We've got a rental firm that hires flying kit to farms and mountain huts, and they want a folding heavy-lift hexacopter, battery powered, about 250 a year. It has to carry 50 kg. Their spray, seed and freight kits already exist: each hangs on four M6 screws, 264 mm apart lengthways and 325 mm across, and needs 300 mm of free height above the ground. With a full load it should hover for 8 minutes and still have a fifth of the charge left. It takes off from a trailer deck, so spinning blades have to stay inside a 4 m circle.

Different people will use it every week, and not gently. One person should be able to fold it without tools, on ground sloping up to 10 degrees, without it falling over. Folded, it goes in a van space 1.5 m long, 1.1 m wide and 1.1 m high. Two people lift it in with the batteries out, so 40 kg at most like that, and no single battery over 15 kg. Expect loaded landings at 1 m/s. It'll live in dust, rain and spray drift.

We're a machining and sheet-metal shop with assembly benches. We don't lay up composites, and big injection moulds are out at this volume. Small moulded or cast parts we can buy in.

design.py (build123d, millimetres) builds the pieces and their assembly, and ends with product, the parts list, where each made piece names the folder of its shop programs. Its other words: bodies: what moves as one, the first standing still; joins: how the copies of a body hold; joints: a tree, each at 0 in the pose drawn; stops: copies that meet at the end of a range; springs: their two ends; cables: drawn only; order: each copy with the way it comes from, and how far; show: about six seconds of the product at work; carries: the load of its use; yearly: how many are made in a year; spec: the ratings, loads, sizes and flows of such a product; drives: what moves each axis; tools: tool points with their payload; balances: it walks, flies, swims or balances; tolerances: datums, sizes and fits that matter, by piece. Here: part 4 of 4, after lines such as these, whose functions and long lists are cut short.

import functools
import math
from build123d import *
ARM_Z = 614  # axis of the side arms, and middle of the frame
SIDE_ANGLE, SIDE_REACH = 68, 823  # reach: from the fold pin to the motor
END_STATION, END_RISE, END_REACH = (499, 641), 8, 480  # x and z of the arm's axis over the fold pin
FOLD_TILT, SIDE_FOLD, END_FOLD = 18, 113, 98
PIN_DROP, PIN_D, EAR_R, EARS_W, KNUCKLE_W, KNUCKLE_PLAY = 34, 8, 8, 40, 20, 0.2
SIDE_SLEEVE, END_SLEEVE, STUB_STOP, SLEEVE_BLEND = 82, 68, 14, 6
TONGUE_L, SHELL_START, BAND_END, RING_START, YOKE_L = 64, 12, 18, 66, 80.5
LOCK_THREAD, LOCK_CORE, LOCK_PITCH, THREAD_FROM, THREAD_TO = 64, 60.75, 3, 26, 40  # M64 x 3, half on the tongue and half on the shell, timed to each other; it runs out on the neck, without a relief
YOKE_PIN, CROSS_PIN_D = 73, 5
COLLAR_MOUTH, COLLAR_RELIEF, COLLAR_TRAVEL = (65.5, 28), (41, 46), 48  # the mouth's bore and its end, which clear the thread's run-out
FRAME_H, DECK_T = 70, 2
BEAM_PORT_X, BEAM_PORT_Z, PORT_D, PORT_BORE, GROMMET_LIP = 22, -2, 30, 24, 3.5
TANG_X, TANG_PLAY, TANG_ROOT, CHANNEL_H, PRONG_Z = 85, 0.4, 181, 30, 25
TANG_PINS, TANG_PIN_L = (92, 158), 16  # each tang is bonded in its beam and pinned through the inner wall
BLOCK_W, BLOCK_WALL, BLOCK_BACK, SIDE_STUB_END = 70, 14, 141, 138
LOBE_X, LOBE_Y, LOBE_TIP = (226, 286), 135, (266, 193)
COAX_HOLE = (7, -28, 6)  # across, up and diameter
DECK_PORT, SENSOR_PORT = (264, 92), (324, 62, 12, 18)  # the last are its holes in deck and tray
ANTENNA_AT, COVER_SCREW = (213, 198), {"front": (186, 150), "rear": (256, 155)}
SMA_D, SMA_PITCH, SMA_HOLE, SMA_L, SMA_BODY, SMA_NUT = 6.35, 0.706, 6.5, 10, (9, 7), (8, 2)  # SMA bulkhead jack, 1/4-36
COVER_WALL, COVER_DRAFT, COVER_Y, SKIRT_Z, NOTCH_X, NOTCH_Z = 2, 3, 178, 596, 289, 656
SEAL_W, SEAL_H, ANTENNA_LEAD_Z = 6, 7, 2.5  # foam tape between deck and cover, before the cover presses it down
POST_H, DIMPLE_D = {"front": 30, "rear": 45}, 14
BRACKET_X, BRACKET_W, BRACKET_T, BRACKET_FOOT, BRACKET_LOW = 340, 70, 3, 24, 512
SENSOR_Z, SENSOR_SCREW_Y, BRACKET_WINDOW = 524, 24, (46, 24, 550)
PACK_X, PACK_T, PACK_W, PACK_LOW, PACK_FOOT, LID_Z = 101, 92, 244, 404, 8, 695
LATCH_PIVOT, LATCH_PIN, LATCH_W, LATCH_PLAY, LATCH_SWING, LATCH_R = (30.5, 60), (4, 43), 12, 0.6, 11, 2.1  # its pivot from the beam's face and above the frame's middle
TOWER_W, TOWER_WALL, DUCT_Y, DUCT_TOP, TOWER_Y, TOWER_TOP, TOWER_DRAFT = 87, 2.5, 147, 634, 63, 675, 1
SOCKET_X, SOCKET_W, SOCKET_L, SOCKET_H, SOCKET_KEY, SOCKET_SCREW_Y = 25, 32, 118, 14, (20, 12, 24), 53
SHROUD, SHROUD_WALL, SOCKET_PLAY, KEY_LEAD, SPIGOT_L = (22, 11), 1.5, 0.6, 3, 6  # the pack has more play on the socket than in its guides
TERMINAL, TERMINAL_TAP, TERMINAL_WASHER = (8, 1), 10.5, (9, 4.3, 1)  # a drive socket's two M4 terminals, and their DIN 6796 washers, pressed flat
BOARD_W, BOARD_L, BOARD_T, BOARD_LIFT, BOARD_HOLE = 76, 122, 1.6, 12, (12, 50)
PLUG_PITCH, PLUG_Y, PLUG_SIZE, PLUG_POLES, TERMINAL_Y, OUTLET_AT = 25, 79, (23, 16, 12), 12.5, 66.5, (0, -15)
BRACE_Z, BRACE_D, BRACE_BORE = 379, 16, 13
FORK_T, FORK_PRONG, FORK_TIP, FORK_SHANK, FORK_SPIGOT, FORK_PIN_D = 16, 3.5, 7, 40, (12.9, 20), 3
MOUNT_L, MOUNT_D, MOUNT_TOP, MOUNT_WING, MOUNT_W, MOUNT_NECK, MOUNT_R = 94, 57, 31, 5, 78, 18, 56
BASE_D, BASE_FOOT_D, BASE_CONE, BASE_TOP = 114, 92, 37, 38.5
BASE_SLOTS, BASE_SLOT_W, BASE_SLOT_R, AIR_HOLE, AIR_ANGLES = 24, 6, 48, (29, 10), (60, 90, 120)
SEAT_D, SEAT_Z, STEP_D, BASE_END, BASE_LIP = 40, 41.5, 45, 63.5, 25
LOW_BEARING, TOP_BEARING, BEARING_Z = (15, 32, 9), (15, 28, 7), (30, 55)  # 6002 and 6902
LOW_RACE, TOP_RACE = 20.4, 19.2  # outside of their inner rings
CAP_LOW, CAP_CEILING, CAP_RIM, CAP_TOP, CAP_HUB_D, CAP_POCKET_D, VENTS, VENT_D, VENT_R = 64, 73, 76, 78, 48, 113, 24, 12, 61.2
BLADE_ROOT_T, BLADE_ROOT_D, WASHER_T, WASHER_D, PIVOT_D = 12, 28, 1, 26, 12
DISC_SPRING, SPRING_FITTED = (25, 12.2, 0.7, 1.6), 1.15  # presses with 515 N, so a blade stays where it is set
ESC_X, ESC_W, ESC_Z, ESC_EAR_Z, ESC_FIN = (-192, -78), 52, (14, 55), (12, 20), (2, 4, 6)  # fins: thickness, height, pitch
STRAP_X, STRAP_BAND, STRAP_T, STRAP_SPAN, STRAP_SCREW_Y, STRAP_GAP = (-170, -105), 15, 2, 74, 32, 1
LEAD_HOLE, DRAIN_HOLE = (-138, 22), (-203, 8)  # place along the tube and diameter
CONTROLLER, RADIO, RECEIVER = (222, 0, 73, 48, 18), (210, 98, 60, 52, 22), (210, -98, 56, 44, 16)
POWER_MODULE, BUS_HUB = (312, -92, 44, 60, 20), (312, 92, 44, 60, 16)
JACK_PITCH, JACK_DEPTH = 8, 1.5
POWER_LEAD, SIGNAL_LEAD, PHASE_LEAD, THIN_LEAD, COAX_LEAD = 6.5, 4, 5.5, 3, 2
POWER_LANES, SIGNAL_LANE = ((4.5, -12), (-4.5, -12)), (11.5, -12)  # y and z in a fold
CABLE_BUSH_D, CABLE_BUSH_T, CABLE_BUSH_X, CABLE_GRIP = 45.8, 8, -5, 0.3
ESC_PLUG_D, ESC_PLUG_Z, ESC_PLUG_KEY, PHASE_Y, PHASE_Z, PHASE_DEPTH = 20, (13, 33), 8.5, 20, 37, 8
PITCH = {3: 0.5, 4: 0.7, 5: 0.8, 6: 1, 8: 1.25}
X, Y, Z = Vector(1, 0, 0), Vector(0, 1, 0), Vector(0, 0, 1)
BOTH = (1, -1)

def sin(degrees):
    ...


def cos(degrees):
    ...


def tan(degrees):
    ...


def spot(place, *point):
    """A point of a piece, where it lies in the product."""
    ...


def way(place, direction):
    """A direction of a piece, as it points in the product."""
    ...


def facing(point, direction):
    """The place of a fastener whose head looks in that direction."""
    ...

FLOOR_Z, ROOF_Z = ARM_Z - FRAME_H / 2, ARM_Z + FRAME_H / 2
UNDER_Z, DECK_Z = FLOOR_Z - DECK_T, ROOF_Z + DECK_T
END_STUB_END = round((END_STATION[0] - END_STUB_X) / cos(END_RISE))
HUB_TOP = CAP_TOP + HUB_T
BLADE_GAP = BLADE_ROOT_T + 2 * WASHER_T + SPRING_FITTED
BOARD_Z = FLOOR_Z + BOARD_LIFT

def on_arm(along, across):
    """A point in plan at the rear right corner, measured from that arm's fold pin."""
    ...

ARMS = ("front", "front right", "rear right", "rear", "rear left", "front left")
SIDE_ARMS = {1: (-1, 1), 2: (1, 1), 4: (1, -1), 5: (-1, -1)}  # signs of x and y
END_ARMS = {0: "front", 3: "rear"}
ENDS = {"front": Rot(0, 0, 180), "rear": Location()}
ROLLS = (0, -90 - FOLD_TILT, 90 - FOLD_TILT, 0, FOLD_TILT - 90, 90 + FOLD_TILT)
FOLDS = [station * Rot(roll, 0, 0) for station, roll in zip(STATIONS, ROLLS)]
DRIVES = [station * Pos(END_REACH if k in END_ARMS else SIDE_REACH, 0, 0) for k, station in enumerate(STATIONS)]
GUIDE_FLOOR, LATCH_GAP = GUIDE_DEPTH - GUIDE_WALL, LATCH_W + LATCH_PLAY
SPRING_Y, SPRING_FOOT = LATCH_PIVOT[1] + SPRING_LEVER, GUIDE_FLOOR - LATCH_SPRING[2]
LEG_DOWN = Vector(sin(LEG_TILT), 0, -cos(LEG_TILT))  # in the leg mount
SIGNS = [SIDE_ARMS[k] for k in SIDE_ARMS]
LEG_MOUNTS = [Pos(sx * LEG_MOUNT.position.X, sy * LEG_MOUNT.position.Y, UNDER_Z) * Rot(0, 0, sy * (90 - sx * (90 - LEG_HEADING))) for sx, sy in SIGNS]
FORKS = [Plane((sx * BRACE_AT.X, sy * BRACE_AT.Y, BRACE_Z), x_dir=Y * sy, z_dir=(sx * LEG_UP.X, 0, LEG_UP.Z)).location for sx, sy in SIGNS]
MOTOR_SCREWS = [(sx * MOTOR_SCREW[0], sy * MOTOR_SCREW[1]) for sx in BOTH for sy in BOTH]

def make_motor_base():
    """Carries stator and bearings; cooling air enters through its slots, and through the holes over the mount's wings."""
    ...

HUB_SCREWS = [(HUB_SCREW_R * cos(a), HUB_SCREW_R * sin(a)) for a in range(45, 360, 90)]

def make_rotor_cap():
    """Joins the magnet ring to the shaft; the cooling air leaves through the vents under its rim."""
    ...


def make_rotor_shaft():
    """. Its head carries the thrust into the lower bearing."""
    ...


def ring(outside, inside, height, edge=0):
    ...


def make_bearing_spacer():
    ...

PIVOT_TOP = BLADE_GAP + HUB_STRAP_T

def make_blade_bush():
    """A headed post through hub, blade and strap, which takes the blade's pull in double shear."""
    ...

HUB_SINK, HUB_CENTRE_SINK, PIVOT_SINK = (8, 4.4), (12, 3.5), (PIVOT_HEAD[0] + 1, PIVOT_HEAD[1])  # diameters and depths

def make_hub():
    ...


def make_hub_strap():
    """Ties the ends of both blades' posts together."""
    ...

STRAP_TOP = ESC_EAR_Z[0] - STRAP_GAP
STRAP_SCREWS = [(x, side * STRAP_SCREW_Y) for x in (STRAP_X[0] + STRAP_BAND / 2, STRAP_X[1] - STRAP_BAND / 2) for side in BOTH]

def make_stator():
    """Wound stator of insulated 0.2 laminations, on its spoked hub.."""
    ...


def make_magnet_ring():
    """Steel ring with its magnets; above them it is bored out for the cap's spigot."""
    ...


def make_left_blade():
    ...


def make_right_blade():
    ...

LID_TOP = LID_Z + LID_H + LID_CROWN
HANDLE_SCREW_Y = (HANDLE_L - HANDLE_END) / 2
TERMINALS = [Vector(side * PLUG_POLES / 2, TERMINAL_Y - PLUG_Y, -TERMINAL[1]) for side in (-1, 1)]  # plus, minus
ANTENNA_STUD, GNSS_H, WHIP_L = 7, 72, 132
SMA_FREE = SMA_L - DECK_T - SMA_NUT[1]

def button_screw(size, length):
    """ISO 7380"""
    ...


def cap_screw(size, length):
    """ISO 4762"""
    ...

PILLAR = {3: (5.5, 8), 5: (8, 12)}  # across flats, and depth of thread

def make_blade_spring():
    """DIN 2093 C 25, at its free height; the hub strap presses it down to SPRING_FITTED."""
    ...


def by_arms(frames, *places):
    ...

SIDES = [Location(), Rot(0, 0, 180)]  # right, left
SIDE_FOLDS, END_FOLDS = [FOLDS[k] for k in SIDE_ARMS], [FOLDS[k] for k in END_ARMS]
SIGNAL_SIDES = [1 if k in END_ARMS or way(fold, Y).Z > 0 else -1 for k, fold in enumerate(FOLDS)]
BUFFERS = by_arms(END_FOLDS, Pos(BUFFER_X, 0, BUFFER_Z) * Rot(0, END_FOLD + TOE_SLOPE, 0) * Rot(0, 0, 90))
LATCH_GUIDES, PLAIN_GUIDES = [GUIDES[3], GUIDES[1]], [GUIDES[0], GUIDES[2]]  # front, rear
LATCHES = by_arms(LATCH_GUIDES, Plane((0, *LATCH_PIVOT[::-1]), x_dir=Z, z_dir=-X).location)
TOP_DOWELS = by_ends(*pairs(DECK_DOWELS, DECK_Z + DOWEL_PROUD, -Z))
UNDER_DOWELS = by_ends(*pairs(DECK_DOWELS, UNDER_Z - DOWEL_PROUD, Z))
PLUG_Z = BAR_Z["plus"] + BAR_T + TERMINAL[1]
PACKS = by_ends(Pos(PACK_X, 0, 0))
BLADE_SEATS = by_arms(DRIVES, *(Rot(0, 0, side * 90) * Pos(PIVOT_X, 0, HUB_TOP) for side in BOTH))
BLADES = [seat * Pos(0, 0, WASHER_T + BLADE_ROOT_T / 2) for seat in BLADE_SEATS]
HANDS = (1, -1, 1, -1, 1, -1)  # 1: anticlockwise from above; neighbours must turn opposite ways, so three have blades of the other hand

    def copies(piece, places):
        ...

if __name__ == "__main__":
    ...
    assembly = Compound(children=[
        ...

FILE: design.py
        *copies(button_screw(3, 10), by_arms(DRIVES, *(facing((x, y, STRAP_TOP - STRAP_T - 1), -Z) for x, y in STRAP_SCREWS))),  # Strap screw
        *copies(make_motor_base(), DRIVES),  # Motor base
        *copies(cap_screw(4, 12), by_arms(DRIVES, *(facing((x, y, MOUNT_TOP - MOUNT_WING), -Z) for x, y in MOTOR_SCREWS))),  # Motor screw
        *copies(make_stator(), DRIVES),  # Stator
        *copies(make_magnet_ring(), DRIVES),  # Magnet ring
        *copies(ring(LOW_BEARING[1], LOW_RACE, LOW_BEARING[2]), by_arms(DRIVES, Pos(0, 0, BEARING_Z[0]))),  # Lower bearing outer ring
        *copies(ring(LOW_RACE, LOW_BEARING[0], LOW_BEARING[2]), by_arms(DRIVES, Pos(0, 0, BEARING_Z[0]))),  # Lower bearing inner ring
        *copies(ring(TOP_BEARING[1], TOP_RACE, TOP_BEARING[2]), by_arms(DRIVES, Pos(0, 0, BEARING_Z[1]))),  # Upper bearing outer ring
        *copies(ring(TOP_RACE, TOP_BEARING[0], TOP_BEARING[2]), by_arms(DRIVES, Pos(0, 0, BEARING_Z[1]))),  # Upper bearing inner ring
        *copies(make_bearing_spacer(), by_arms(DRIVES, Pos(0, 0, BEARING_Z[0] + LOW_BEARING[2]))),  # Bearing spacer
        *copies(make_rotor_shaft(), DRIVES),  # Rotor shaft
        *copies(make_rotor_cap(), DRIVES),  # Rotor cap
        *copies(make_hub(), by_arms(DRIVES, Pos(0, 0, CAP_TOP) * Rot(0, 0, 90))),  # Hub
        *copies(button_screw(6, 16), by_arms(DRIVES, Pos(0, 0, HUB_TOP - HUB_CENTRE_SINK[1]))),  # Shaft screw
        *copies(cap_screw(4, 16), by_arms(DRIVES, *(Pos(x, y, HUB_TOP - HUB_SINK[1]) for x, y in HUB_SCREWS))),  # Hub screw
        *copies(make_blade_bush(), BLADE_SEATS),  # Blade bush
        *copies(ring(WASHER_D, PIVOT_D + 0.2, WASHER_T), by_arms(BLADE_SEATS, Location(), Pos(0, 0, WASHER_T + BLADE_ROOT_T))),  # Blade washer
        *copies(make_blade_spring(), by_arms(BLADE_SEATS, Pos(0, 0, BLADE_GAP - SPRING_FITTED))),  # Blade spring

        *copies(make_left_blade(), [b for n, b in enumerate(BLADES) if HANDS[n // 2] > 0]),  # Anticlockwise blade
        *copies(make_right_blade(), [b for n, b in enumerate(BLADES) if HANDS[n // 2] < 0]),  # Clockwise blade
        *copies(make_hub_strap(), by_arms(DRIVES, Pos(0, 0, HUB_TOP + BLADE_GAP) * Rot(0, 0, 90))),  # Hub strap
        *copies(button_screw(8, 12), by_arms(BLADE_SEATS, Pos(0, 0, PIVOT_TOP))),  # Blade bolt
    ])


# ---------------------------------------------------------------- product

def of(piece, k=0, each=1):
    """The copies of a piece that belong to the k-th arm, corner or end."""
    return [f"{piece}-{k * each + n + 1}" for n in range(each)]


def one(piece, k=0):
    return f"{piece}-{k + 1}"


def of_arm(part, k):
    """The copy of a stub, tube or fold socket on arm k."""
    return one(f"End {part}", list(END_ARMS).index(k)) if k in END_ARMS else one(f"Side {part}", list(SIDE_ARMS).index(k))


def blades_of(k):
    return of("Anticlockwise blade" if HANDS[k] > 0 else "Clockwise blade", k // 2, 2)


def dowel_seat(place):
    """The end root or corner that a dowel stands in."""
    x, y, _ = place.position
    return one("End root", x > 0) if abs(y) < BLOCK_W / 2 else one("Corner block", SIGNS.index((math.copysign(1, x), math.copysign(1, y))))


def made(name, material, finish, **more):
    return {name: {"folder": name.lower().replace(" ", "_"), "material": material, "finish": finish, **more}}


def bought(name, sold_as, material, finish, grams, **more):
    return {name: {"bought": sold_as, "material": material, "finish": finish, "grams": grams, **more}}


def standard(sold_as, *names, finish="stainless steel"):
    return {name: {"bought": sold_as, "finish": finish} for name in names}


def thread(male, size, start, end, pitch=None):
    return {"male": male, "d": size, "pitch": pitch or PITCH[size], "from": list(start), "to": list(end)}


ALLOY, BLACK, CARBON, DARK = "aluminium 6061-T6", "black anodised", "#2c2c2e plastic", "blackened stainless steel"
MOTOR = "frameless brushless outrunner motor 11122, 85 KV, 52 V, 8.5 N m continuous, 5.6 kW peak, with varnished windings"
PACK = "plug-in lithium battery pack 14S 28 Ah 51.8 V, 400 A peak, with protection board, soft-start switch, on-off button, fuse, thermistor and CAN"
ESC = "brushless speed controller 14S 52 V 150 A, field-oriented, CAN, potted, with its keyed plug"
SOCKET = "finger-proof battery blade socket 60 V 300 A, 450 A peak, with CAN contacts"
CONNECTOR = "keyed, latching power connector 2-pole 60 V 150 A, socket with two M4 terminals and cable plug"
JACK = "SMA bulkhead jack, right angle, with its nut and a 2 mm pigtail to an MMCX plug"
SENSOR_THREADS = [thread(False, 4, (0, side * SENSOR_SCREW_Y, 0), (10, side * SENSOR_SCREW_Y, 0)) for side in BOTH]
STUD = [thread(True, 6, (0, 0, 0), (0, 0, -ANTENNA_STUD))]


def sma(male, length):
    return [thread(male, SMA_D, (0, 0, 0), (0, 0, length), SMA_PITCH)]


def carbon(name, length):
    return bought(name, f"carbon fibre tube 50 x 47 x {length:g}, cut and drilled", "carbon fibre", CARBON, round(0.354 * length))


def hex_standoff(name, size, length, metal, grams):
    flats, depth = PILLAR[size]
    return bought(name, f"{metal} pillar M{size} x {length}, tapped {depth} deep at both ends, {flats} across flats", metal, metal, grams,
                  threads=[thread(False, size, (0, 0, 0), (0, 0, depth)), thread(False, size, (0, 0, length), (0, 0, length - depth))])


def slotted_pin(name, diameter, length):
    return bought(name, f"slotted spring pin ISO 8752 {diameter} x {length}, stainless", "stainless spring steel 301", "stainless steel", round(0.0037 * diameter ** 2 * length, 1))


PIECES = {}
for entry in (
    *(made(name, ALLOY, BLACK) for name in ("Side beam", "End root", "Bulkhead", "Bay wall", "Brace", "Brace fork", "Motor mount", "Controller strap", "Motor base", "Rotor cap", "Hub", "Hub strap", "Pack latch", "Stop ring")),
    *(made(name, ALLOY, "dark grey anodised aluminium") for name in ("Lower deck", "Front deck", "Rear deck")),
    *(made(name, ALLOY, BLACK, threads=[thread(True, LOCK_THREAD, (THREAD_FROM, 0, 0), (THREAD_TO, 0, 0), LOCK_PITCH)]) for name in ("Side fold socket", "End fold socket", "Fold yoke")),
    made("Lock collar", ALLOY, "black hard anodised", threads=[thread(False, LOCK_THREAD, (COLLAR_MOUTH[1], 0, 0), (COLLAR_RELIEF[0], 0, 0), LOCK_PITCH)]),
    *(made(name, "aluminium 5052-H32", BLACK) for name in ("Centre tray", "Tray hatch", "Sensor bracket")),
    *(made(name, "ASA", "#9b9b9d plastic") for name in ("Front cover", "Rear cover")),
    *(made(name, "ASA", "black plastic") for name in ("Front tray", "Rear tray")),
    *(made(name, "PA6-GF30", "black plastic") for name in ("Arm clip", "Pack guide", "Latch guide")),
    *(made(name, "rubber EPDM", "black rubber") for name in ("Foot", "Clip liner", "Nose baffle", "Cable bush", "Pack pad")),
    made("Fold buffer", "rubber", "black rubber"),
    *(made(name, "stainless steel 303", "stainless steel") for name in ("Rotor shaft", "Blade bush", "Bearing spacer", "Tray sleeve", "Latch pin")),
    made("Skid", ALLOY, "black paint"),
    *(made(name, "aluminium A356", "black paint") for name in ("Corner block", "Leg mount")),
    made("Socket tower", "PC-ABS V0", "black plastic"),
    *(made(name, "copper", "tin") for name in ("Bus post", "Return post", "Bus bar", "Terminal spacer")),
    made("Tray liner", "PC V0", "black plastic"),
    made("Duct gasket", "foam", "black rubber"),
    made("Latch spring", "stainless steel 304", "stainless steel"),
    made("Distribution board", "FR4", "green"),
    carbon("Side stub", SIDE_STUB_END - STUB_STOP), carbon("End stub", END_STUB_END - STUB_STOP),
    carbon("Side tube", SIDE_REACH + MOUNT_L / 2 - SHELL_START), carbon("End tube", END_REACH + MOUNT_L / 2 - SHELL_START),
    bought("Stator", MOTOR, "electrical steel and copper", "black paint", 780),
    bought("Magnet ring", MOTOR, "steel and magnets", "black paint", 255),
    bought("Controller plug", ESC, "PA6 V0 and copper", "black plastic", 14),
    bought("Speed controller", ESC, "aluminium", BLACK, 290, threads=[thread(False, 3, (x, y, ESC_EAR_Z[0]), (x, y, ESC_EAR_Z[1])) for x, y in STRAP_SCREWS]),
    bought("Anticlockwise blade", "folding propeller blade 41 x 13.5 inch, anticlockwise", "carbon-filled nylon", "#343436 plastic", 160),
    bought("Clockwise blade", "folding propeller blade 41 x 13.5 inch, clockwise", "carbon-filled nylon", "#343436 plastic", 160),
    bought("Blade washer", "acetal thrust washer 12.2 x 26 x 1", "acetal (POM)", "black plastic", 0.6),
    bought("Blade spring", "disc spring DIN 2093 C, 25 x 12.2 x 0.7, 600 N, stainless", "stainless spring steel 301", "stainless steel", 2.05, flexible=True),
    bought("Tip lamp", "LED navigation lamp 12 V 2 W for 50 mm tube", "PC", "#58585a plastic", 28),
    bought("Pack", PACK, "lithium cells in a PC-ABS case", "#9eaaa8 plastic", 11460,
           threads=[thread(False, 4, (0, side * HANDLE_SCREW_Y, LID_TOP), (0, side * HANDLE_SCREW_Y, LID_TOP - 9)) for side in BOTH]),
    bought("Pack contact", PACK, "spring-hard CuNiSi copper alloy strip", "silver", 7, flexible=True),
    bought("Pack handle", "strap handle 216 x 22 with end caps", "TPE", "black plastic", 25),
    bought("Charge gauge", "self-adhesive membrane charge gauge, supplied on the pack", "PET", "black plastic", 3),
    bought("Pack socket", SOCKET, "PA6-GF30 V0", "black plastic", 70),
    bought("Socket blade", SOCKET, "copper", "tin", 35),
    bought("Drive socket", CONNECTOR, "PA6 V0 and copper", "#e0a818 plastic", 13, threads=[thread(False, 4, at, at + Z * TERMINAL_TAP) for at in TERMINALS]),
    bought("Drive plug", CONNECTOR, "PA6 V0 and copper", "#e0a818 plastic", 11),
    bought("Flight controller", "flight controller 5 V 3 W with gyroscopes, accelerometers and barometer", "aluminium", BLACK, 90),
    bought("Radio unit", "radio control and video link 12 V 8 W", "aluminium", BLACK, 75),
    bought("Satellite receiver", "dual-antenna satellite receiver 5 V 2 W with compass", "aluminium", BLACK, 50),
    bought("Power module", "power module 60 V to 12 V 5 A and 5 V 3 A, with CAN pack monitor", "aluminium", BLACK, 70),
    bought("Bus hub", "CAN bus hub 12 V 1 W", "ABS", "black plastic", 35),
    bought("Satellite antenna", "helical satellite antenna on an M6 stud, with a side lead", "ABS", "black plastic", 25, threads=STUD),
    bought("Whip aerial", "whip aerial 2.4 GHz, SMA", "TPE", "black plastic", 12, threads=sma(False, SMA_FREE + 1)),
    bought("Aerial jack", JACK, "brass", "gold", 6, threads=sma(True, -SMA_L)),
    bought("Aerial nut", JACK, "brass", "gold", 0.4, threads=sma(False, SMA_NUT[1])),
    *(bought(f"{end} seal", f"self-adhesive EPDM foam tape {SEAL_W} x {SEAL_H}, cut to length", "foam", "black rubber", 3) for end in ("Front", "Rear")),
    bought("Camera", "pilot's camera with two LED lamps 12 V 10 W", "aluminium", BLACK, 95, threads=SENSOR_THREADS),
    bought("Radar", "obstacle radar 12 V 3 W, CAN", "ABS", "#77797b plastic", 85, threads=SENSOR_THREADS),
    bought("Fold pin", "shoulder screw 8 x 40, M6, ISO 7379, 12.9", "alloy steel 12.9", "zinc steel", 23, threads=[thread(True, 6, (0, 0, -2.6), (0, 0, -11))]),
    bought("Fold washer", "thick washer DIN 7349 M6, 6.4 x 17 x 3, stainless", "stainless steel 304", "stainless steel", 4.6),
    bought("Edge guard", "nylon conduit end bush for a 47 mm bore", "PA6", "black plastic", 4),
    bought("Fold bush", "wrapped composite bush 8 x 10 x 8", "mild steel strip with sintered bronze and PTFE lining", "tin-plated steel", 1.7),
    bought("Grommet", "rubber grommet for a 30 mm hole, 30 x 24, 2 mm panel", "rubber", "black rubber", 4.2, flexible=True),
    bought("Sensor grommet", "rubber grommet for a 12 mm hole, 12 x 8, 2 mm panel", "rubber", "black rubber", 0.95, flexible=True),
    bought("Bus washer", "conical spring washer DIN 6796 M6, 6.4 x 14 x 1.5, stainless", "stainless spring steel 301", "stainless steel", 1.4),
    bought("Terminal washer", "conical spring washer DIN 6796 M4, 4.3 x 9 x 1, stainless", "stainless spring steel 301", "stainless steel", 0.4),
    bought("Cable tie", "cable tie 2.5 x 100, nylon, 80 N", "pa66", "black plastic", 0.3, flexible=True),
    bought("Tray rivet", "blind rivet 4 x 8, dome, aluminium, grip 3 to 5", "aluminium", "aluminium", 0.4, set=True),
    slotted_pin("Root pin", CROSS_PIN_D, 65), slotted_pin("Yoke pin", CROSS_PIN_D, 55), slotted_pin("Brace pin", FORK_PIN_D, BRACE_D),
    slotted_pin("Tang pin", CROSS_PIN_D, TANG_PIN_L), slotted_pin("Mount pin", CROSS_PIN_D, 55),
    hex_standoff("Front post", 3, POST_H["front"], "brass", 6), hex_standoff("Rear post", 3, POST_H["rear"], "brass", 9), hex_standoff("Deck pillar", 5, FRAME_H, "aluminium", 9),
    standard("BEARING 6002", "Lower bearing outer ring", "Lower bearing inner ring"),  # both bearings are ordered sealed, as 2RS
    standard("BEARING 6902", "Upper bearing outer ring", "Upper bearing inner ring"),
    standard("ISO7380 M3x6", "Board screw", "Tower screw", "Hatch screw", "Wing screw"), standard("ISO7380 M3x8", "Post screw", "Cover screw", "Lamp screw"), standard("ISO7380 M3x10", "Strap screw", finish=DARK),
    standard("ISO7380 M4x10", "Bulkhead screw", "Sensor screw", "Handle screw"),
    standard("ISO7380 M5x12", "Top screw", "Under screw", "Tray screw", finish=DARK), standard("ISO7380 M5x16", "Clip screw", "Guide screw", "Bracket screw"),
    standard("ISO7380 M5x40", "Leg bolt", finish=DARK), standard("ISO7380 M5x45", "Brace bolt", finish=DARK), standard("ISO4762 M5x65", "Sleeve bolt"),
    standard("ISO7380 M6x12", "Bus screw"), standard("ISO7380 M6x16", "Shaft screw"), standard("ISO7380 M8x12", "Blade bolt"),
    standard("ISO4762 M4x12", "Motor screw", "Terminal screw"), standard("ISO4762 M4x16", "Clamp screw", "Hub screw"), standard("ISO4762 M5x25", "Leg screw"),
    standard("ISO7040 M5", "Leg nut", "Brace nut", finish=DARK), standard("ISO7040 M5", "Sleeve nut"), standard("ISO7040 M6", "Fold nut"),
    standard("TAPPING 2.9x13", "Socket screw"), standard("CLINCH M3", "Tower nut", "Hatch nut"), standard("STANDOFF M3x14", "Board standoff"), standard("CLINCH M6", "Antenna nut"),
    standard("ISO2338 6x12", "Top dowel", "Under dowel"), standard("DIN6799 3.2", "Latch clip"),
    standard("ORING 12x1.5", "Roof seal", finish="black rubber"), standard("ORING 50x1.5", "Drag ring", finish="black rubber"),
):
    PIECES.update(entry)

AVIONICS = {"Front deck-1": ["Flight controller-1", "Radio unit-1", "Satellite receiver-1"], "Rear deck-1": ["Power module-1", "Bus hub-1"]}
COLLAR_OPEN = COLLAR_TRAVEL / LOCK_PITCH * 360
BLADE_FOLD, BLADE_LAG, BLADE_LEAD, PACK_LIFT = 90, 119, 145, 360
BODIES, JOINTS, STOPS, DRIVEN, SPRINGS = {"frame": []}, [], [], [], []
JOINS = [
    *([unit, deck, "glue"] for deck, units in AVIONICS.items() for unit in units),  # on adhesive foam pads
    *([bar, "Distribution board-1", "solder"] for bar in of("Bus bar", 0, 2)),  # reflowed on the board's lands, which feed only its own parts
    *([insert, "Centre tray-1", "press"] for piece in ("Board standoff", "Tower nut", "Hatch nut") for insert in of(piece, 0, 4)),
    ["Tray liner-1", "Centre tray-1", "glue"], ["Front seal-1", "Front deck-1", "glue"], ["Rear seal-1", "Rear deck-1", "glue"],
    *([one("Duct gasket", n), one("Side beam", n), "glue"] for n in range(2)),
    *([seal, "Socket tower-1", "press"] for seal in of("Roof seal", 0, 6)),
    *([nut, "Front deck-1", "press"] for nut in of("Antenna nut", 0, 2)),
    *([one("Nose baffle", n), one("End stub", n), "glue"] for n in range(2)),
    *([one("Fold buffer", n), one("End fold socket", n), "glue"] for n in range(2)),
    *([one(piece, n), dowel_seat(place), "press"] for piece, places in (("Top dowel", TOP_DOWELS), ("Under dowel", UNDER_DOWELS)) for n, place in enumerate(places)),
    *([copy, panel, "snap"] for n, panel in enumerate((*of("Side beam", 0, 2), *AVIONICS)) for copy in of("Grommet", n, 2)),
    *([one("Sensor grommet", n), one("Lower deck", n), "snap"] for n in range(2)),
]
for n, (sx, sy) in enumerate(SIGNS):
    brace, beam, corner = one("Brace", sx > 0), one("Side beam", sy < 0), one("Corner block", n)
    JOINS += [[corner, beam, "glue"], *([pin, piece, "press"] for pin in of("Tang pin", n, 4) for piece in (corner, beam)),
              [one("Clip liner", n), one("Arm clip", n), "glue"], [one("Foot", n), one("Skid", sy > 0), "press"], [one("Brace pin", n), one("Brace fork", n), "press"], [one("Brace pin", n), brace, "press"]]
for n, end in enumerate(ENDS):
    pack, latch, guide = one("Pack", n), one("Pack latch", n), one("Latch guide", n)
    BODIES[f"{end} pack"] = [pack, *of("Pack contact", n, 2), *of("Pack pad", n, 2), one("Pack handle", n), one("Charge gauge", n), *of("Handle screw", n, 2)]
    BODIES[f"{end} latch"] = [latch]
    JOINS += [[one("Charge gauge", n), pack, "glue"], *([contact, pack, "glue"] for contact in of("Pack contact", n, 2))]  # the contacts' roots are potted
    JOINS += [*([pad, pack, "glue"] for pad in of("Pack pad", n, 2)), *([clip, one("Latch pin", n), "snap"] for clip in of("Latch clip", n, 2))]
    JOINTS += [
        {"name": f"{end} latch", "type": "hinge", "on": "frame", "moves": f"{end} latch", "at": LATCHES[n].position, "axis": way(LATCHES[n], -Z), "range": [0, LATCH_SWING]},
        {"name": f"{end} pack", "type": "slide", "on": "frame", "moves": f"{end} pack", "at": spot(PACKS[n], 0, 0, LID_Z), "axis": Z, "range": [0, PACK_LIFT],
         "comes_out": True, "after": {f"{end} latch": LATCH_SWING}, "holds_by": "hand"},  # seated, it is latched
    ]
    STOPS += [{"joint": f"{end} pack", "at": 0, "between": [pack, guide]}, *({"joint": f"{end} latch", "at": at, "between": [latch, guide]} for at in (0, LATCH_SWING))]
    SPRINGS.append({"copy": one("Latch spring", n), "from": ["frame", spot(LATCH_GUIDES[n], 0, SPRING_Y, GUIDE_FLOOR)], "to": [f"{end} latch", spot(LATCH_GUIDES[n], 0, SPRING_Y, SPRING_FOOT)]})
for k, arm in enumerate(ARMS):
    fold, drive, tube, stub = FOLDS[k], DRIVES[k], of_arm("tube", k), of_arm("stub", k)
    root = one("End root", k // 3) if k in END_ARMS else one("Corner block", list(SIDE_ARMS).index(k))
    BODIES[f"{arm} arm"] = [tube, *(one(p, k) for p in ("Fold yoke", "Yoke pin", "Stop ring", "Edge guard", "Motor mount", "Mount pin", "Tip lamp", "Speed controller", "Controller plug", "Controller strap",
                                                        "Motor base", "Stator", "Lower bearing outer ring", "Upper bearing outer ring")),
                            *of("Fold bush", k, 2), *of("Clamp screw", k, 3), *of("Lamp screw", k, 2), *of("Strap screw", k, 4), *of("Motor screw", k, 4)]
    BODIES[f"{arm} collar"] = [one("Lock collar", k), one("Drag ring", k), *of("Wing screw", k, 4)]
    BODIES[f"{arm} rotor"] = [*(one(p, k) for p in ("Rotor cap", "Magnet ring", "Rotor shaft", "Bearing spacer", "Lower bearing inner ring", "Upper bearing inner ring", "Hub", "Hub strap", "Shaft screw")),
                              *of("Hub screw", k, 4), *of("Blade bush", k, 2), *of("Blade washer", k, 4), *of("Blade spring", k, 2), *of("Blade bolt", k, 2)]
    JOINS += [[stub, root, "glue"], [one("Root pin", k), root, "press"], [of_arm("fold socket", k), stub, "glue"], [one("Cable bush", k), of_arm("fold socket", k), "press"],
              [tube, one("Fold yoke", k), "glue"], [one("Yoke pin", k), one("Fold yoke", k), "press"], [one("Edge guard", k), tube, "glue"], [one("Stop ring", k), tube, "glue"], [one("Drag ring", k), one("Lock collar", k), "press"],
              *([bush, one("Fold yoke", k), "press"] for bush in of("Fold bush", k, 2)),
              [one("Motor mount", k), tube, "clamp"], [one("Mount pin", k), one("Motor mount", k), "press"], [one("Controller strap", k), tube, "clamp"],
              [one("Stator", k), one("Motor base", k), "glue"], [one("Magnet ring", k), one("Rotor cap", k), "press"], *([bush, one("Hub", k), "press"] for bush in of("Blade bush", k, 2)),
              *([one(f"{which} bearing outer ring", k), one("Motor base", k), "glue"] for which in ("Lower", "Upper"))]
    locked = {"Rotor shaft": of("Shaft screw", k), "Rotor cap": of("Hub screw", k, 4), "Motor base": of("Motor screw", k, 4)}
    JOINS += [[bolt, bush, "glue"] for bolt, bush in zip(of("Blade bolt", k, 2), of("Blade bush", k, 2))]
    JOINS += [[screw, one(piece, k), "glue"] for piece, screws in locked.items() for screw in screws]  # thread locker, which the frame's screws get too
    folded = END_FOLD if k in END_ARMS else SIDE_FOLD
    # The collar holds a spread arm. A folded side arm snaps into its clip and a folded end arm hangs on its buffer
    # The collar leaves its thread after four turns and slides the rest of its way to the stop ring
    JOINTS += [
        {"name": f"{arm} fold", "type": "hinge", "on": "frame", "moves": f"{arm} arm", "at": spot(fold, 0, 0, -PIN_DROP), "axis": way(fold, Y), "range": [0, folded],
         "after": {f"{arm} collar": COLLAR_OPEN, f"{arm} blade 1": BLADE_FOLD, f"{arm} blade 2": BLADE_FOLD}, "holds_by": [one("Lock collar", k), of_arm("fold socket", k)]},
        {"name": f"{arm} collar", "type": "screw", "on": f"{arm} arm", "moves": f"{arm} collar", "at": fold.position, "axis": way(fold, X), "pitch": LOCK_PITCH, "range": [0, COLLAR_OPEN], "comes_out": True,
         "holds_by": [one("Drag ring", k), tube]},
        {"name": f"{arm} rotor", "type": "hinge", "on": f"{arm} arm", "moves": f"{arm} rotor", "at": spot(drive, 0, 0, SEAT_Z), "axis": way(drive, Z) * HANDS[k]},
    ]
    for n, side in enumerate(BOTH):
        BODIES[f"{arm} blade {n + 1}"] = [blades_of(k)[n]]
        JOINTS.append({"name": f"{arm} blade {n + 1}", "type": "hinge", "on": f"{arm} rotor", "moves": f"{arm} blade {n + 1}", "at": BLADES[2 * k + n].position, "axis": way(drive, Z) * side,
                       "range": [-BLADE_LAG, BLADE_LEAD] if side == HANDS[k] else [-BLADE_LEAD, BLADE_LAG], "holds_by": [of("Blade washer", 2 * k + n, 2)[1], blades_of(k)[n]]})
    STOPS += [{"joint": f"{arm} fold", "at": 0, "between": [one("Fold yoke", k), of_arm("fold socket", k)]},
              {"joint": f"{arm} fold", "at": folded, "between": [one("Fold yoke", k), one("Fold buffer", k // 3) if k in END_ARMS else of_arm("fold socket", k)]},
              {"joint": f"{arm} collar", "at": COLLAR_OPEN, "between": [one("Lock collar", k), one("Stop ring", k)]}]
    DRIVEN.append({"joint": f"{arm} rotor", "by": [one("Stator", k), one("Magnet ring", k)], "rated": 8.5, "peak": 15, "speed": 21600})


def put(names, direction=None, travel=30, **more):
    step = {"put": [names] if isinstance(names, str) else names, **more}
    return {**step, "from": direction, "travel": travel} if direction else step


def group(name, *steps):
    return {"group": name, "steps": list(steps)}


def guide_steps(n):
    """A corner's pack guide; one of each pack's two gets its latch first."""
    sx, sy = SIGNS[n]
    end, out = int(sx > 0), Y * sy
    if sx * sy < 0:
        return [put(one("Pack guide", end), -out)]
    return [group(f"latch {end + 1}", put(one("Latch guide", end)), put(one("Latch spring", end), out, 40), put(one("Pack latch", end), out, 45), put(one("Latch pin", end), X, 45),
                  put(of("Latch clip", end, 2), out, 35)), put(f"@latch {end + 1}", -out)]


def side_steps(s):
    """A beam with its two corners, clips and guides."""
    out = Y * BOTH[s]
    steps = [put(one("Side beam", s)), put(of("Grommet", s, 2), -out, 10)]
    for n, k in enumerate(SIDE_ARMS):
        if SIGNS[n][1] == BOTH[s]:
            steps += [group(f"corner {n + 1}", put(one("Corner block", n)), put(one("Side stub", n), way(FOLDS[k], X), 70), put(one("Root pin", k), Z, 75)), put(f"@corner {n + 1}", X * SIGNS[n][0], 90),
                      put(of("Tang pin", n, 4), -out, 20), put(one("Arm clip", n), out), put(one("Clip liner", n), X, 20), put(of("Clip screw", n, 4), out), *guide_steps(n), put(of("Guide screw", n, 2), -out, 60)]
    return steps


def root_steps(n):
    k, out = list(END_ARMS)[n], X * -BOTH[n]
    return [group(f"root {n + 1}", put(one("End root", n)), put(one("End stub", n), way(FOLDS[k], X), 80), put(one("Root pin", k), Y, 75), put(one("Bulkhead", n), -out), put(of("Bulkhead screw", n, 6)[:2], -out)),
            put(f"@root {n + 1}", out), put(of("Bulkhead screw", n, 6)[4 - 2 * n:6 - 2 * n], out)]


def skid_steps(s):
    steps = [put(one("Skid", s))]
    for n, (_, sy) in enumerate(SIGNS):
        if (sy > 0) == s:
            mount = LEG_MOUNTS[n]
            steps += [put(one("Foot", n), along=one("Skid", s)), put(one("Leg mount", n), way(mount, -LEG_DOWN), 55), put(one("Leg bolt", n), way(mount, Y), 45), put(one("Leg nut", n), way(mount, -Y), 15)]
    return steps


def brace_steps(b):
    forks = [n for n, (sx, _) in enumerate(SIGNS) if (sx > 0) == b]
    return [put(one("Brace", b)), *(step for n in forks for step in (put(one("Brace fork", n), way(FORKS[n], X)), put(one("Brace pin", n), way(FORKS[n], Y), 20)))]


def arm_steps(k):
    """From the fold outward: socket, arm, collar, mount, controller, motor and blades."""
    fold, drive, socket, tube = FOLDS[k], DRIVES[k], of_arm("fold socket", k), of_arm("tube", k)
    out, pin, up, left = way(fold, X), way(fold, Y), way(drive, Z), way(drive, Y)
    bearing = lambda which: [one(f"{which} bearing outer ring", k), one(f"{which} bearing inner ring", k)]
    washers, length = of("Blade washer", k, 4), (END_REACH if k in END_ARMS else SIDE_REACH) + MOUNT_L
    return [
        put(socket, out, 80), *([put(one("Fold buffer", k // 3), way(BUFFERS[k // 3], Z), 20)] if k in END_ARMS else []),
        put(of("Sleeve bolt", k, 2), pin, 70), put(of("Sleeve nut", k, 2), -pin, 15), put(one("Cable bush", k), out, 80),
        group(f"arm {k + 1}", put(one("Fold yoke", k)), put(of("Fold bush", k, 2)[0], pin, 15), put(of("Fold bush", k, 2)[1], -pin, 15),
              put(tube, out, 85), put(one("Yoke pin", k), pin, 62), put(one("Edge guard", k), -out)),
        put(f"@arm {k + 1}", out, 70), put(one("Fold pin", k), pin, 60), put(one("Fold washer", k), -pin, 15), put(one("Fold nut", k), -pin, 15),
        group(f"collar {k + 1}", put(one("Lock collar", k)), put(one("Drag ring", k), out, 10), put(of("Wing screw", k, 4)[:2], pin, 15), put(of("Wing screw", k, 4)[2:], -pin, 15)),
        put(f"@collar {k + 1}", out, length), put(one("Stop ring", k), out, length),
        put(one("Motor mount", k), out, MOUNT_L + 10), put(one("Mount pin", k), left, 62), put(of("Clamp screw", k, 3), -left), put(one("Tip lamp", k), out), put(of("Lamp screw", k, 2), out),
        put([one("Speed controller", k), one("Controller plug", k)], up), put(one("Controller strap", k), -up, 45), put(of("Strap screw", k, 4), -up),
        group(f"motor {k + 1}", put(one("Motor base", k)), put(bearing("Upper"), -up, 40), put(one("Bearing spacer", k), -up), put(bearing("Lower"), -up, 15), put(one("Stator", k), up),
              put(one("Rotor shaft", k), -up, 60), group(f"bell {k + 1}", put(one("Rotor cap", k)), put(one("Magnet ring", k), -up, 10)), put(f"@bell {k + 1}", up, 45),
              group(f"hub {k + 1}", put(one("Hub", k)), put(of("Blade bush", k, 2), -up, 35)), put(f"@hub {k + 1}", up), put(of("Hub screw", k, 4), up), put(one("Shaft screw", k), up)),
        put(f"@motor {k + 1}", up), put(of("Motor screw", k, 4), -up),
        put(washers[::2], up), put(blades_of(k), up), put(washers[1::2], up),
        put(of("Blade spring", k, 2), up), put(one("Hub strap", k), up), put(of("Blade bolt", k, 2), up, 40),
    ]


def deck_steps(n, end):
    deck = f"{end.title()} deck-1"
    return [group(f"{end} deck", put(deck), *([put(of("Antenna nut", 0, 2), -Z, 10)] if end == "front" else []), put(of("Grommet", 2 + n, 2), Z, 10), put(of(f"{end.title()} post", 0, 2), Z, 10), put(of("Post screw", n, 2), -Z)),
            put(f"@{end} deck", Z), put(of("Top screw", n, 14), Z), put(of("Top dowel", n, 6), Z, 15), put(AVIONICS[deck], Z), put(f"{end.title()} seal-1", Z)]


def pack_steps(n):
    return [put([one("Pack", n), *of("Pack contact", n, 2)]), *(put(pad, way(PACKS[n], Y) * side, 15) for pad, side in zip(of("Pack pad", n, 2), BOTH))]


def fork_bolts(s):
    return [step for n, (_, sy) in enumerate(SIGNS) if (sy > 0) == s for step in (put(one("Brace bolt", n), way(FORKS[n], Y), 50), put(one("Brace nut", n), way(FORKS[n], -Y), 15))]


ORDER = [
    *side_steps(0), *root_steps(0), *root_steps(1), group("left side", *side_steps(1)), put("@left side", -Y, 60),
    put(of("Bulkhead screw", 0, 6)[2:4], -X), put(of("Bulkhead screw", 1, 6)[4:], X),
    group("front floor", put("Lower deck-1"), put(of("Aerial jack", 0, 2), Z, 15), put(of("Aerial nut", 0, 2), -Z, 15)), put("@front floor", -Z), put("Lower deck-2", -Z),
    put(of("Deck pillar", 0, 4), Z), put(of("Under screw", 0, 16), -Z), put(of("Under dowel", 0, 12), -Z, 15), put(of("Bay wall", 0, 2), Z, 80), put(of("Sensor grommet", 0, 2), Z, 10), put(of("Cable tie", 0, 2), in_place="tied"),
    group("power", put("Centre tray-1"), put(of("Board standoff", 0, 4), -Z, 16), put(of("Tower nut", 0, 4), -Z, 10), put(of("Hatch nut", 0, 4), Z, 10), put("Tray liner-1", Z),
          group("board", put("Distribution board-1"), put("Bus bar-1", Z), put("Bus bar-2", -Z),
                put(of("Terminal spacer", 0, 6), Z), put(of("Drive socket", 0, 6), Z), put(of("Terminal washer", 0, 12), -Z), put(of("Terminal screw", 0, 12), -Z),
                put(of("Bus post", 0, 2) + of("Return post", 0, 2), Z), put(of("Bus washer", 0, 4), -Z), put(of("Bus screw", 0, 4), -Z)),
          put("@board", Z), put(of("Board screw", 0, 4), Z)),
    put("@power", -Z, 150), put(of("Tray rivet", 0, 4), -Z, 15),
    *(step for s, side in enumerate(BOTH) for step in (put(one("Duct gasket", s), Y * -side, 10), put(of("Drive plug", s, 3), Y * side, 12))),
    put("Socket tower-1", Z, 110), put(of("Tower screw", 0, 4), Z, 65), put(of("Roof seal", 0, 6), Z, 10),
    put(of("Socket blade", 0, 4), Z), put(of("Bus screw", 1, 4), Z), put(of("Pack socket", 0, 2), Z, 40), put(of("Socket screw", 0, 4), Z),
    put(of("Tray hatch", 0, 2), -Z), put(of("Hatch screw", 0, 4), -Z),
    group("landing gear", *skid_steps(0), *(step for b in range(2) for step in (group(f"brace {b + 1}", *brace_steps(b)), put(f"@brace {b + 1}", Y, 40))), *fork_bolts(0),
          group("right skid", *skid_steps(1)), put("@right skid", Y, 40), *fork_bolts(1)),
    put("@landing gear", -Z), put(of("Leg screw", 0, 12), -Z),
    *deck_steps(0, "front"), *deck_steps(1, "rear"), put(of("Satellite antenna", 0, 2), Z), put(of("Whip aerial", 0, 2), -Z),
    *(put(one("Nose baffle", n), way(fold, X), 100) for n, fold in enumerate(END_FOLDS)),
    *(step for k in range(6) for step in arm_steps(k)),
    put(["Front tray-1", "Rear tray-1"], -Z, 45), put(of("Tray sleeve", 0, 8), -Z), put(of("Tray screw", 0, 4), -Z), put(of("Sensor bracket", 0, 2), -Z), put(of("Bracket screw", 0, 4), -Z),
    put("Camera-1", -X), put(of("Sensor screw", 0, 2), X), put("Radar-1", X), put(of("Sensor screw", 1, 2), -X),
    put(["Front cover-1", "Rear cover-1"], Z, 110), put(of("Cover screw", 0, 4), Z),
    *(step for n in range(2) for step in (group(f"pack {n + 1}", *pack_steps(n)), put(f"@pack {n + 1}", Z, PACK_LIFT), put(one("Charge gauge", n), Z), put(one("Pack handle", n), Z), put(of("Handle screw", n, 2), Z))),
]

SLACK = (95, 268, 14)  # start and end of the slack turns along the arm, and their steps


def lead(diameter, colour, *runs):
    """A cable along the corners of some runs, each (body, points); it rounds every corner at 3.3 diameters."""
    corners = [(body, Vector(point)) for body, points in runs for point in points]
    heads = [(b[1] - a[1]).normalized() for a, b in zip(corners, corners[1:])]
    through = [(*corners[0], heads[0])]
    for (body, point), before, after in zip(corners[1:], heads, heads[1:]):
        reach = 3.3 * diameter * tan(before.get_angle(after) / 2)
        through += [(body, point - before * reach, before), (body, point + after * reach, after)] if reach > 1 else [(body, point, after)]
    through.append((*corners[-1], heads[-1]))
    return {"d": diameter, "finish": f"{colour} rubber", "through": [[body, [round(v, 1) for v in point], [round(v, 3) for v in head]] for body, point, head in through]}


def up_the_arm(k, lane, *last):
    """From the stub across the fold on the pin's side, through two slack turns in the tube, and up into the speed controller."""
    fold, (start, end, steps) = FOLDS[k], SLACK
    turns = [spot(fold * Rot((720 - ROLLS[k]) * n / steps, 0, 0), start + (end - start) * n / steps, *lane) for n in range(steps + 1)]
    return [("frame", [spot(fold, CABLE_BUSH_X + CABLE_BUSH_T / 2, *lane)]),
            (f"{ARMS[k]} arm", [spot(fold, 35, *lane), *turns, *(spot(DRIVES[k], *p) for p in last), spot(DRIVES[k], *last[-1][:2], ESC_PLUG_Z[0])])]


def power_leads(k):
    """Both supply leads of a drive: from its plug through the beam and the corner into the arm."""
    turn = SIDES[k in (0, 4, 5)]  # the leads are laid out for the right side
    slot, port_x, lane_y = {1: (-1, -19, 168), 2: (0, 14.5, 168), 0: (1, 21, 161)}[k % 3]
    lanes = sorted(POWER_LANES, key=lambda lane: spot(FOLDS[k], 0, *lane).Z if k in SIDE_ARMS else lane[0])
    for side, lane, colour in zip((-1, 1), lanes, ("red", "black")):
        x, low, z = slot * PLUG_PITCH + side * PLUG_POLES / 2, PLUG_Z + PLUG_SIZE[2] / 2, ARM_Z + BEAM_PORT_Z + 3.5 * side
        start = PLUG_Y + PLUG_SIZE[1]
        points = [(x, start, low), (x, start + 11, low), (port_x, start + 37 - 4 * side, z), (port_x, lane_y, z), (math.copysign(TANG_X, port_x), lane_y, z)]
        if k in END_ARMS:
            points += [(TANG_ROOT + 24, lane_y, z), (TANG_ROOT + 24, lane[0], z - 10)]
        mouth = spot(FOLDS[k], -END_STUB_END - 30 if k in END_ARMS else -BLOCK_BACK - 8, *lane)
        yield lead(POWER_LEAD, colour, ("frame", [*(spot(turn, *p) for p in points), mouth]), *up_the_arm(k, lane, (LEAD_HOLE[0], *lane)))


# The small leads are laid out in each end's own directions, with its nose toward +x.

def in_end(end, *points):
    return [spot(ENDS[end], *point) for point in points]


def jack(unit, across, end=1):
    """A socket in one end of a unit."""
    return unit[0] + end * (unit[2] / 2 - JACK_DEPTH), unit[1] + across * JACK_PITCH, DECK_Z + unit[4] / 2


def side_jack(unit, side):
    return unit[0], unit[1] + side * (unit[3] / 2 - JACK_DEPTH), DECK_Z + unit[4] / 2


def down_port(side, dx, dy, top, low):
    """Through a deck's grommet, from a height over the deck to one over the frame's middle."""
    return [(DECK_PORT[0] + dx, side * (DECK_PORT[1] + dy), z) for z in (DECK_Z + top, ARM_Z + low)]


def from_hub(socket, low):
    return [jack(BUS_HUB, socket, -1), *down_port(1, 0, 4 * socket, BUS_HUB[4] / 2, low)]

def from_controller(socket, low):
    side, outer = math.copysign(1, socket), abs(socket) == 1
    _, y, z = start = jack(CONTROLLER, socket)
    x = DECK_PORT[0] + (18 if outer else 8)
    return [start, (x, y, z), (x, side * 60, DECK_Z + 18), *down_port(side, 4, 4 if outer else -4, 18, low)]


def signal_lead(k):
    """The CAN lead of a speed controller."""
    end = "front" if k in (0, 1, 5) else "rear"
    side = 1 if k in END_ARMS or spot(ENDS[end].inverse(), DRIVES[k].position).Y > 0 else -1
    lane = (SIGNAL_SIDES[k] * SIGNAL_LANE[0], SIGNAL_LANE[1])
    if k in END_ARMS:
        points = [*(from_controller(2, 4) if end == "front" else from_hub(-1, 4)), (DECK_PORT[0] - 4, 62, ARM_Z + 2), (DECK_PORT[0] - 28, 40, ARM_Z - 6)]
    elif end == "front":
        points = [*from_controller(side, 18), (DECK_PORT[0] - 2, side * 120, ARM_Z + 18)]
    else:
        points = from_hub(2, 18) if side > 0 else [*from_hub(-2, 18), (LOBE_X[0], 60, ARM_Z + 18), (LOBE_X[0], -90, ARM_Z + 18)]
    points += [] if k in END_ARMS else [(TANG_ROOT + 28, side * 122, ARM_Z + 16)]
    mouth, hole = spot(FOLDS[k], -END_STUB_END - 58 if k in END_ARMS else -BLOCK_BACK - 14, *lane), LEAD_HOLE[0]
    return lead(SIGNAL_LEAD, "black", ("frame", [*in_end(end, *points), mouth]), *up_the_arm(k, lane, (hole - 52, lane[0], -3), (hole - 30, 0, -1), (hole - 7, 0, -1)))


def drive_leads(k):
    """The three phases and the lamp's lead."""
    arm, at = f"{ARMS[k]} arm", lambda *points: [spot(DRIVES[k], *p) for p in points]
    for n in (-1, 0, 1):
        radial = lambda r, z: (-r * cos(n * 360 / BASE_SLOTS), r * sin(n * 360 / BASE_SLOTS), z)
        yield lead(PHASE_LEAD, "black", (arm, at((ESC_X[1] - PHASE_DEPTH, n * PHASE_Y, PHASE_Z), (ESC_X[1] + 4, n * PHASE_Y, PHASE_Z), radial(BASE_D / 2 + 2, MOUNT_TOP + 3), radial(BASE_SLOT_R + 2, BASE_TOP))))
    yield lead(THIN_LEAD, "black", (arm, at((LEAD_HOLE[0] + 7, 0, ESC_PLUG_Z[0]), (LEAD_HOLE[0] + 7, 0, -7), (MOUNT_L / 2 - 8, 0, -7))))


def body_leads():
    low, high, bay_x = ARM_Z - 12, ARM_Z + 10, TANG_ROOT + 10
    to_beam = lambda side, lane: [(LOBE_X[0], side * 100, high), (bay_x, side * 100, high), (bay_x, side * 135, low), (bay_x, side * lane, low)]
    plain = lambda diameter, colour, points: lead(diameter, colour, ("frame", points))
    # from the board's outlet through the left beam to the power module, and on to the hub
    outlet = [(*OUTLET_AT, BOARD_Z + BOARD_T + 11), (*OUTLET_AT, high - 4), (0, -70, high - 4), (BEAM_PORT_X + 5, -118, high - 10), (BEAM_PORT_X + 5, -138, low + 5), (BEAM_PORT_X + 5, -160, low + 3), (TANG_X, -160, low)]
    yield plain(SIGNAL_LEAD, "red", [*outlet, *to_beam(-1, 160)[::-1], *down_port(-1, 0, 0, POWER_MODULE[4] / 2, 10)[::-1], jack(POWER_MODULE, 0, -1)])
    yield plain(SIGNAL_LEAD, "red", [side_jack(POWER_MODULE, 1), side_jack(BUS_HUB, -1)])
    # the packs' data: from the front socket to the rear one, and beside that lead to the power module
    spigot = TOWER_TOP - SPIGOT_L
    yield plain(THIN_LEAD, "white", [(-SOCKET_X, 2, spigot), (-SOCKET_X, 2, spigot - 16), (SOCKET_X, 2, spigot - 16), (SOCKET_X, 2, spigot)])
    data = [(SOCKET_X, -2, spigot), (SOCKET_X, -2, DUCT_TOP + 6), (8, -26, high + 2), (8, -70, high + 2), (BEAM_PORT_X + 5, -118, high - 3), (BEAM_PORT_X + 5, -138, low + 13), (BEAM_PORT_X + 5, -160, low + 11), (TANG_X, -160, low + 6)]
    yield plain(THIN_LEAD, "white", [*data, *((x, y, z + 6) for x, y, z in to_beam(-1, 160)[::-1]), *down_port(-1, 0, -6, POWER_MODULE[4] / 2, 16)[::-1], jack(POWER_MODULE, 1, -1)])
    # the trunk from the hub through the right beam to the flight controller, and on to radio and receiver
    yield plain(SIGNAL_LEAD, "white", [*from_hub(1, 8), *to_beam(1, 168), *in_end("front", *to_beam(-1, 168)[::-1], *from_controller(-2, 8)[::-1])])
    for unit, side in ((RADIO, 1), (RECEIVER, -1)):
        yield plain(SIGNAL_LEAD, "white", in_end("front", side_jack(CONTROLLER, side), side_jack(unit, -side)))
    # the four antennas
    (x, y), on_top, under = ANTENNA_AT, DECK_Z + 6, ARM_Z + COAX_HOLE[1]
    for side in BOTH:
        foot = [(x, side * (y - 15), DECK_Z + ANTENNA_LEAD_Z), (x, side * (COVER_Y - 14), DECK_Z + ANTENNA_LEAD_Z)]
        across = [(x + 27, 138, on_top), (NOTCH_X + 7, 118, on_top), (NOTCH_X + 7, -112, on_top), (DECK_PORT[0] - 8, -114, on_top + 2), jack(RECEIVER, -2)]
        yield plain(THIN_LEAD, "black", in_end("front", *foot, *(across if side > 0 else [(RECEIVER[0], -140, on_top + 2), side_jack(RECEIVER, -1)])))
        hole = [(a, side * b, under) for a, b in (on_arm(-BLOCK_BACK + gap, -COAX_HOLE[0]) for gap in (BLOCK_WALL + 3, -8))]
        yield plain(COAX_LEAD, "black", in_end("front", (x - SMA_BODY[0] / 3, side * (y - SMA_BODY[0] / 2), FLOOR_Z + SMA_BODY[1] / 2), *hole, (TANG_ROOT + 30, side * 125, under),
                                              *down_port(1, -4, 3 + 3 * side, RADIO[4] / 2, COAX_HOLE[1])[::-1], jack(RADIO, side > 0)))
    # camera and radar
    x, y = SENSOR_PORT[:2]
    for end, start in (("front", [jack(RADIO, -1), *down_port(1, -3, -6, RADIO[4] / 2, -12)]), ("rear", from_hub(0, -12))):
        yield plain(THIN_LEAD, "black", in_end(end, *start, (x, y, low), (x, y, SENSOR_Z + 34), (BRACKET_X + 9, 30, SENSOR_Z + 32), (BRACKET_X + 9, 30, SENSOR_Z + 15)))


def all_arms(joint, value):
    return {f"{arm} {joint}": value for arm in ARMS}


product = {
    "name": "Folding heavy-lift hexacopter",
    "yearly": 250,
    "pieces": PIECES,
    "bodies": BODIES,
    "joins": JOINS,
    "joints": JOINTS,
    "stops": STOPS,
    "springs": SPRINGS,
    "drives": DRIVEN,  # hover takes about 4.5 N m empty and 8.3 with the full load, which uses 80 % of the packs in 9 minutes
    # The load hangs under the packs from the four payload threads, two under each beam
    "tools": [{"on": "Side beam-1", "at": [0, 0, PACK_LOW - 100], "payload_kg": 50}],
    # On its skids it leans 23 degrees before it tips. Fold it with both packs in, opposite arms in turn, and take the packs out last.
    "balances": True,
    "carries": [{"on": ["Side beam-1", "Side beam-2"], "newtons": 490}],
    # Rail 51.8 V: two 14-cell packs in parallel, 290 A in loaded hover and 650 A at full thrust (730 on sagging packs);
    #   two sockets of 450 A peak, four posts of 113 mm2 and two bus bars of 48 mm2 at their narrowest, with a bolted lug of 22 mm2 for each drive.
    #   Each of the six motors: its own 150 A speed controller, on a sleeved 8 AWG pair from a keyed plug, and three 10 AWG phase leads.
    #   Each tip lamp: 12 V 0.2 A from its speed controller, on a lead inside the tube.
    #   Power module: the board's outlet, fused at 5 A with 20 kA of breaking capacity, on a twin lead through the left beam.
    #   Each pack has its own fuse and protection board. It plugs in dead, and its button's soft-start switch charges the drives' capacitors. The same button switches it off.
    #   Each pack reports its current, cells and temperature through its socket's key and a CAN lead to the power module.
    # Rail 12 V 5 A: power module to bus hub, radar and, on the trunk, radio unit and camera.
    # Rail 5 V 3 A: power module, on the trunk, to flight controller and satellite receiver.
    # Throttle: a shielded CAN lead to each speed controller, from the flight controller in front and from the hub behind.
    # There is no brake, encoder or stop button: the radio disarms the drives, and they stop when their signal fails.
    "cables": [*(cable for k in range(6) for cable in (*power_leads(k), signal_lead(k), *drive_leads(k))), *body_leads()],
    "order": ORDER,
    # The dowel holes are drilled and reamed through deck and block in one go, with the frame screwed up in its jig; each deck is marked and stays with its frame.
    # The deck's holes alone are then opened to H7, so that it lifts off its dowels.
    "tolerances": {"together": [[deck, seat] for deck in ("Front deck", "Rear deck", "Lower deck") for seat in ("Corner block", "End root")]},
    "show": [
        {"move": all_arms("rotor", 1440), "seconds": 2.5, "steady": True},
        {"move": {**all_arms("blade 1", BLADE_FOLD), **all_arms("blade 2", BLADE_FOLD), **all_arms("collar", COLLAR_OPEN)}, "seconds": 1.2},
        {"move": {f"{arm} fold": END_FOLD if k in END_ARMS else SIDE_FOLD for k, arm in enumerate(ARMS)}, "seconds": 2.5},
    ],
    "spec": {"grams": 54000, "size": [2087, None, 827], "volts": 51.8, "watts": 14500},
}
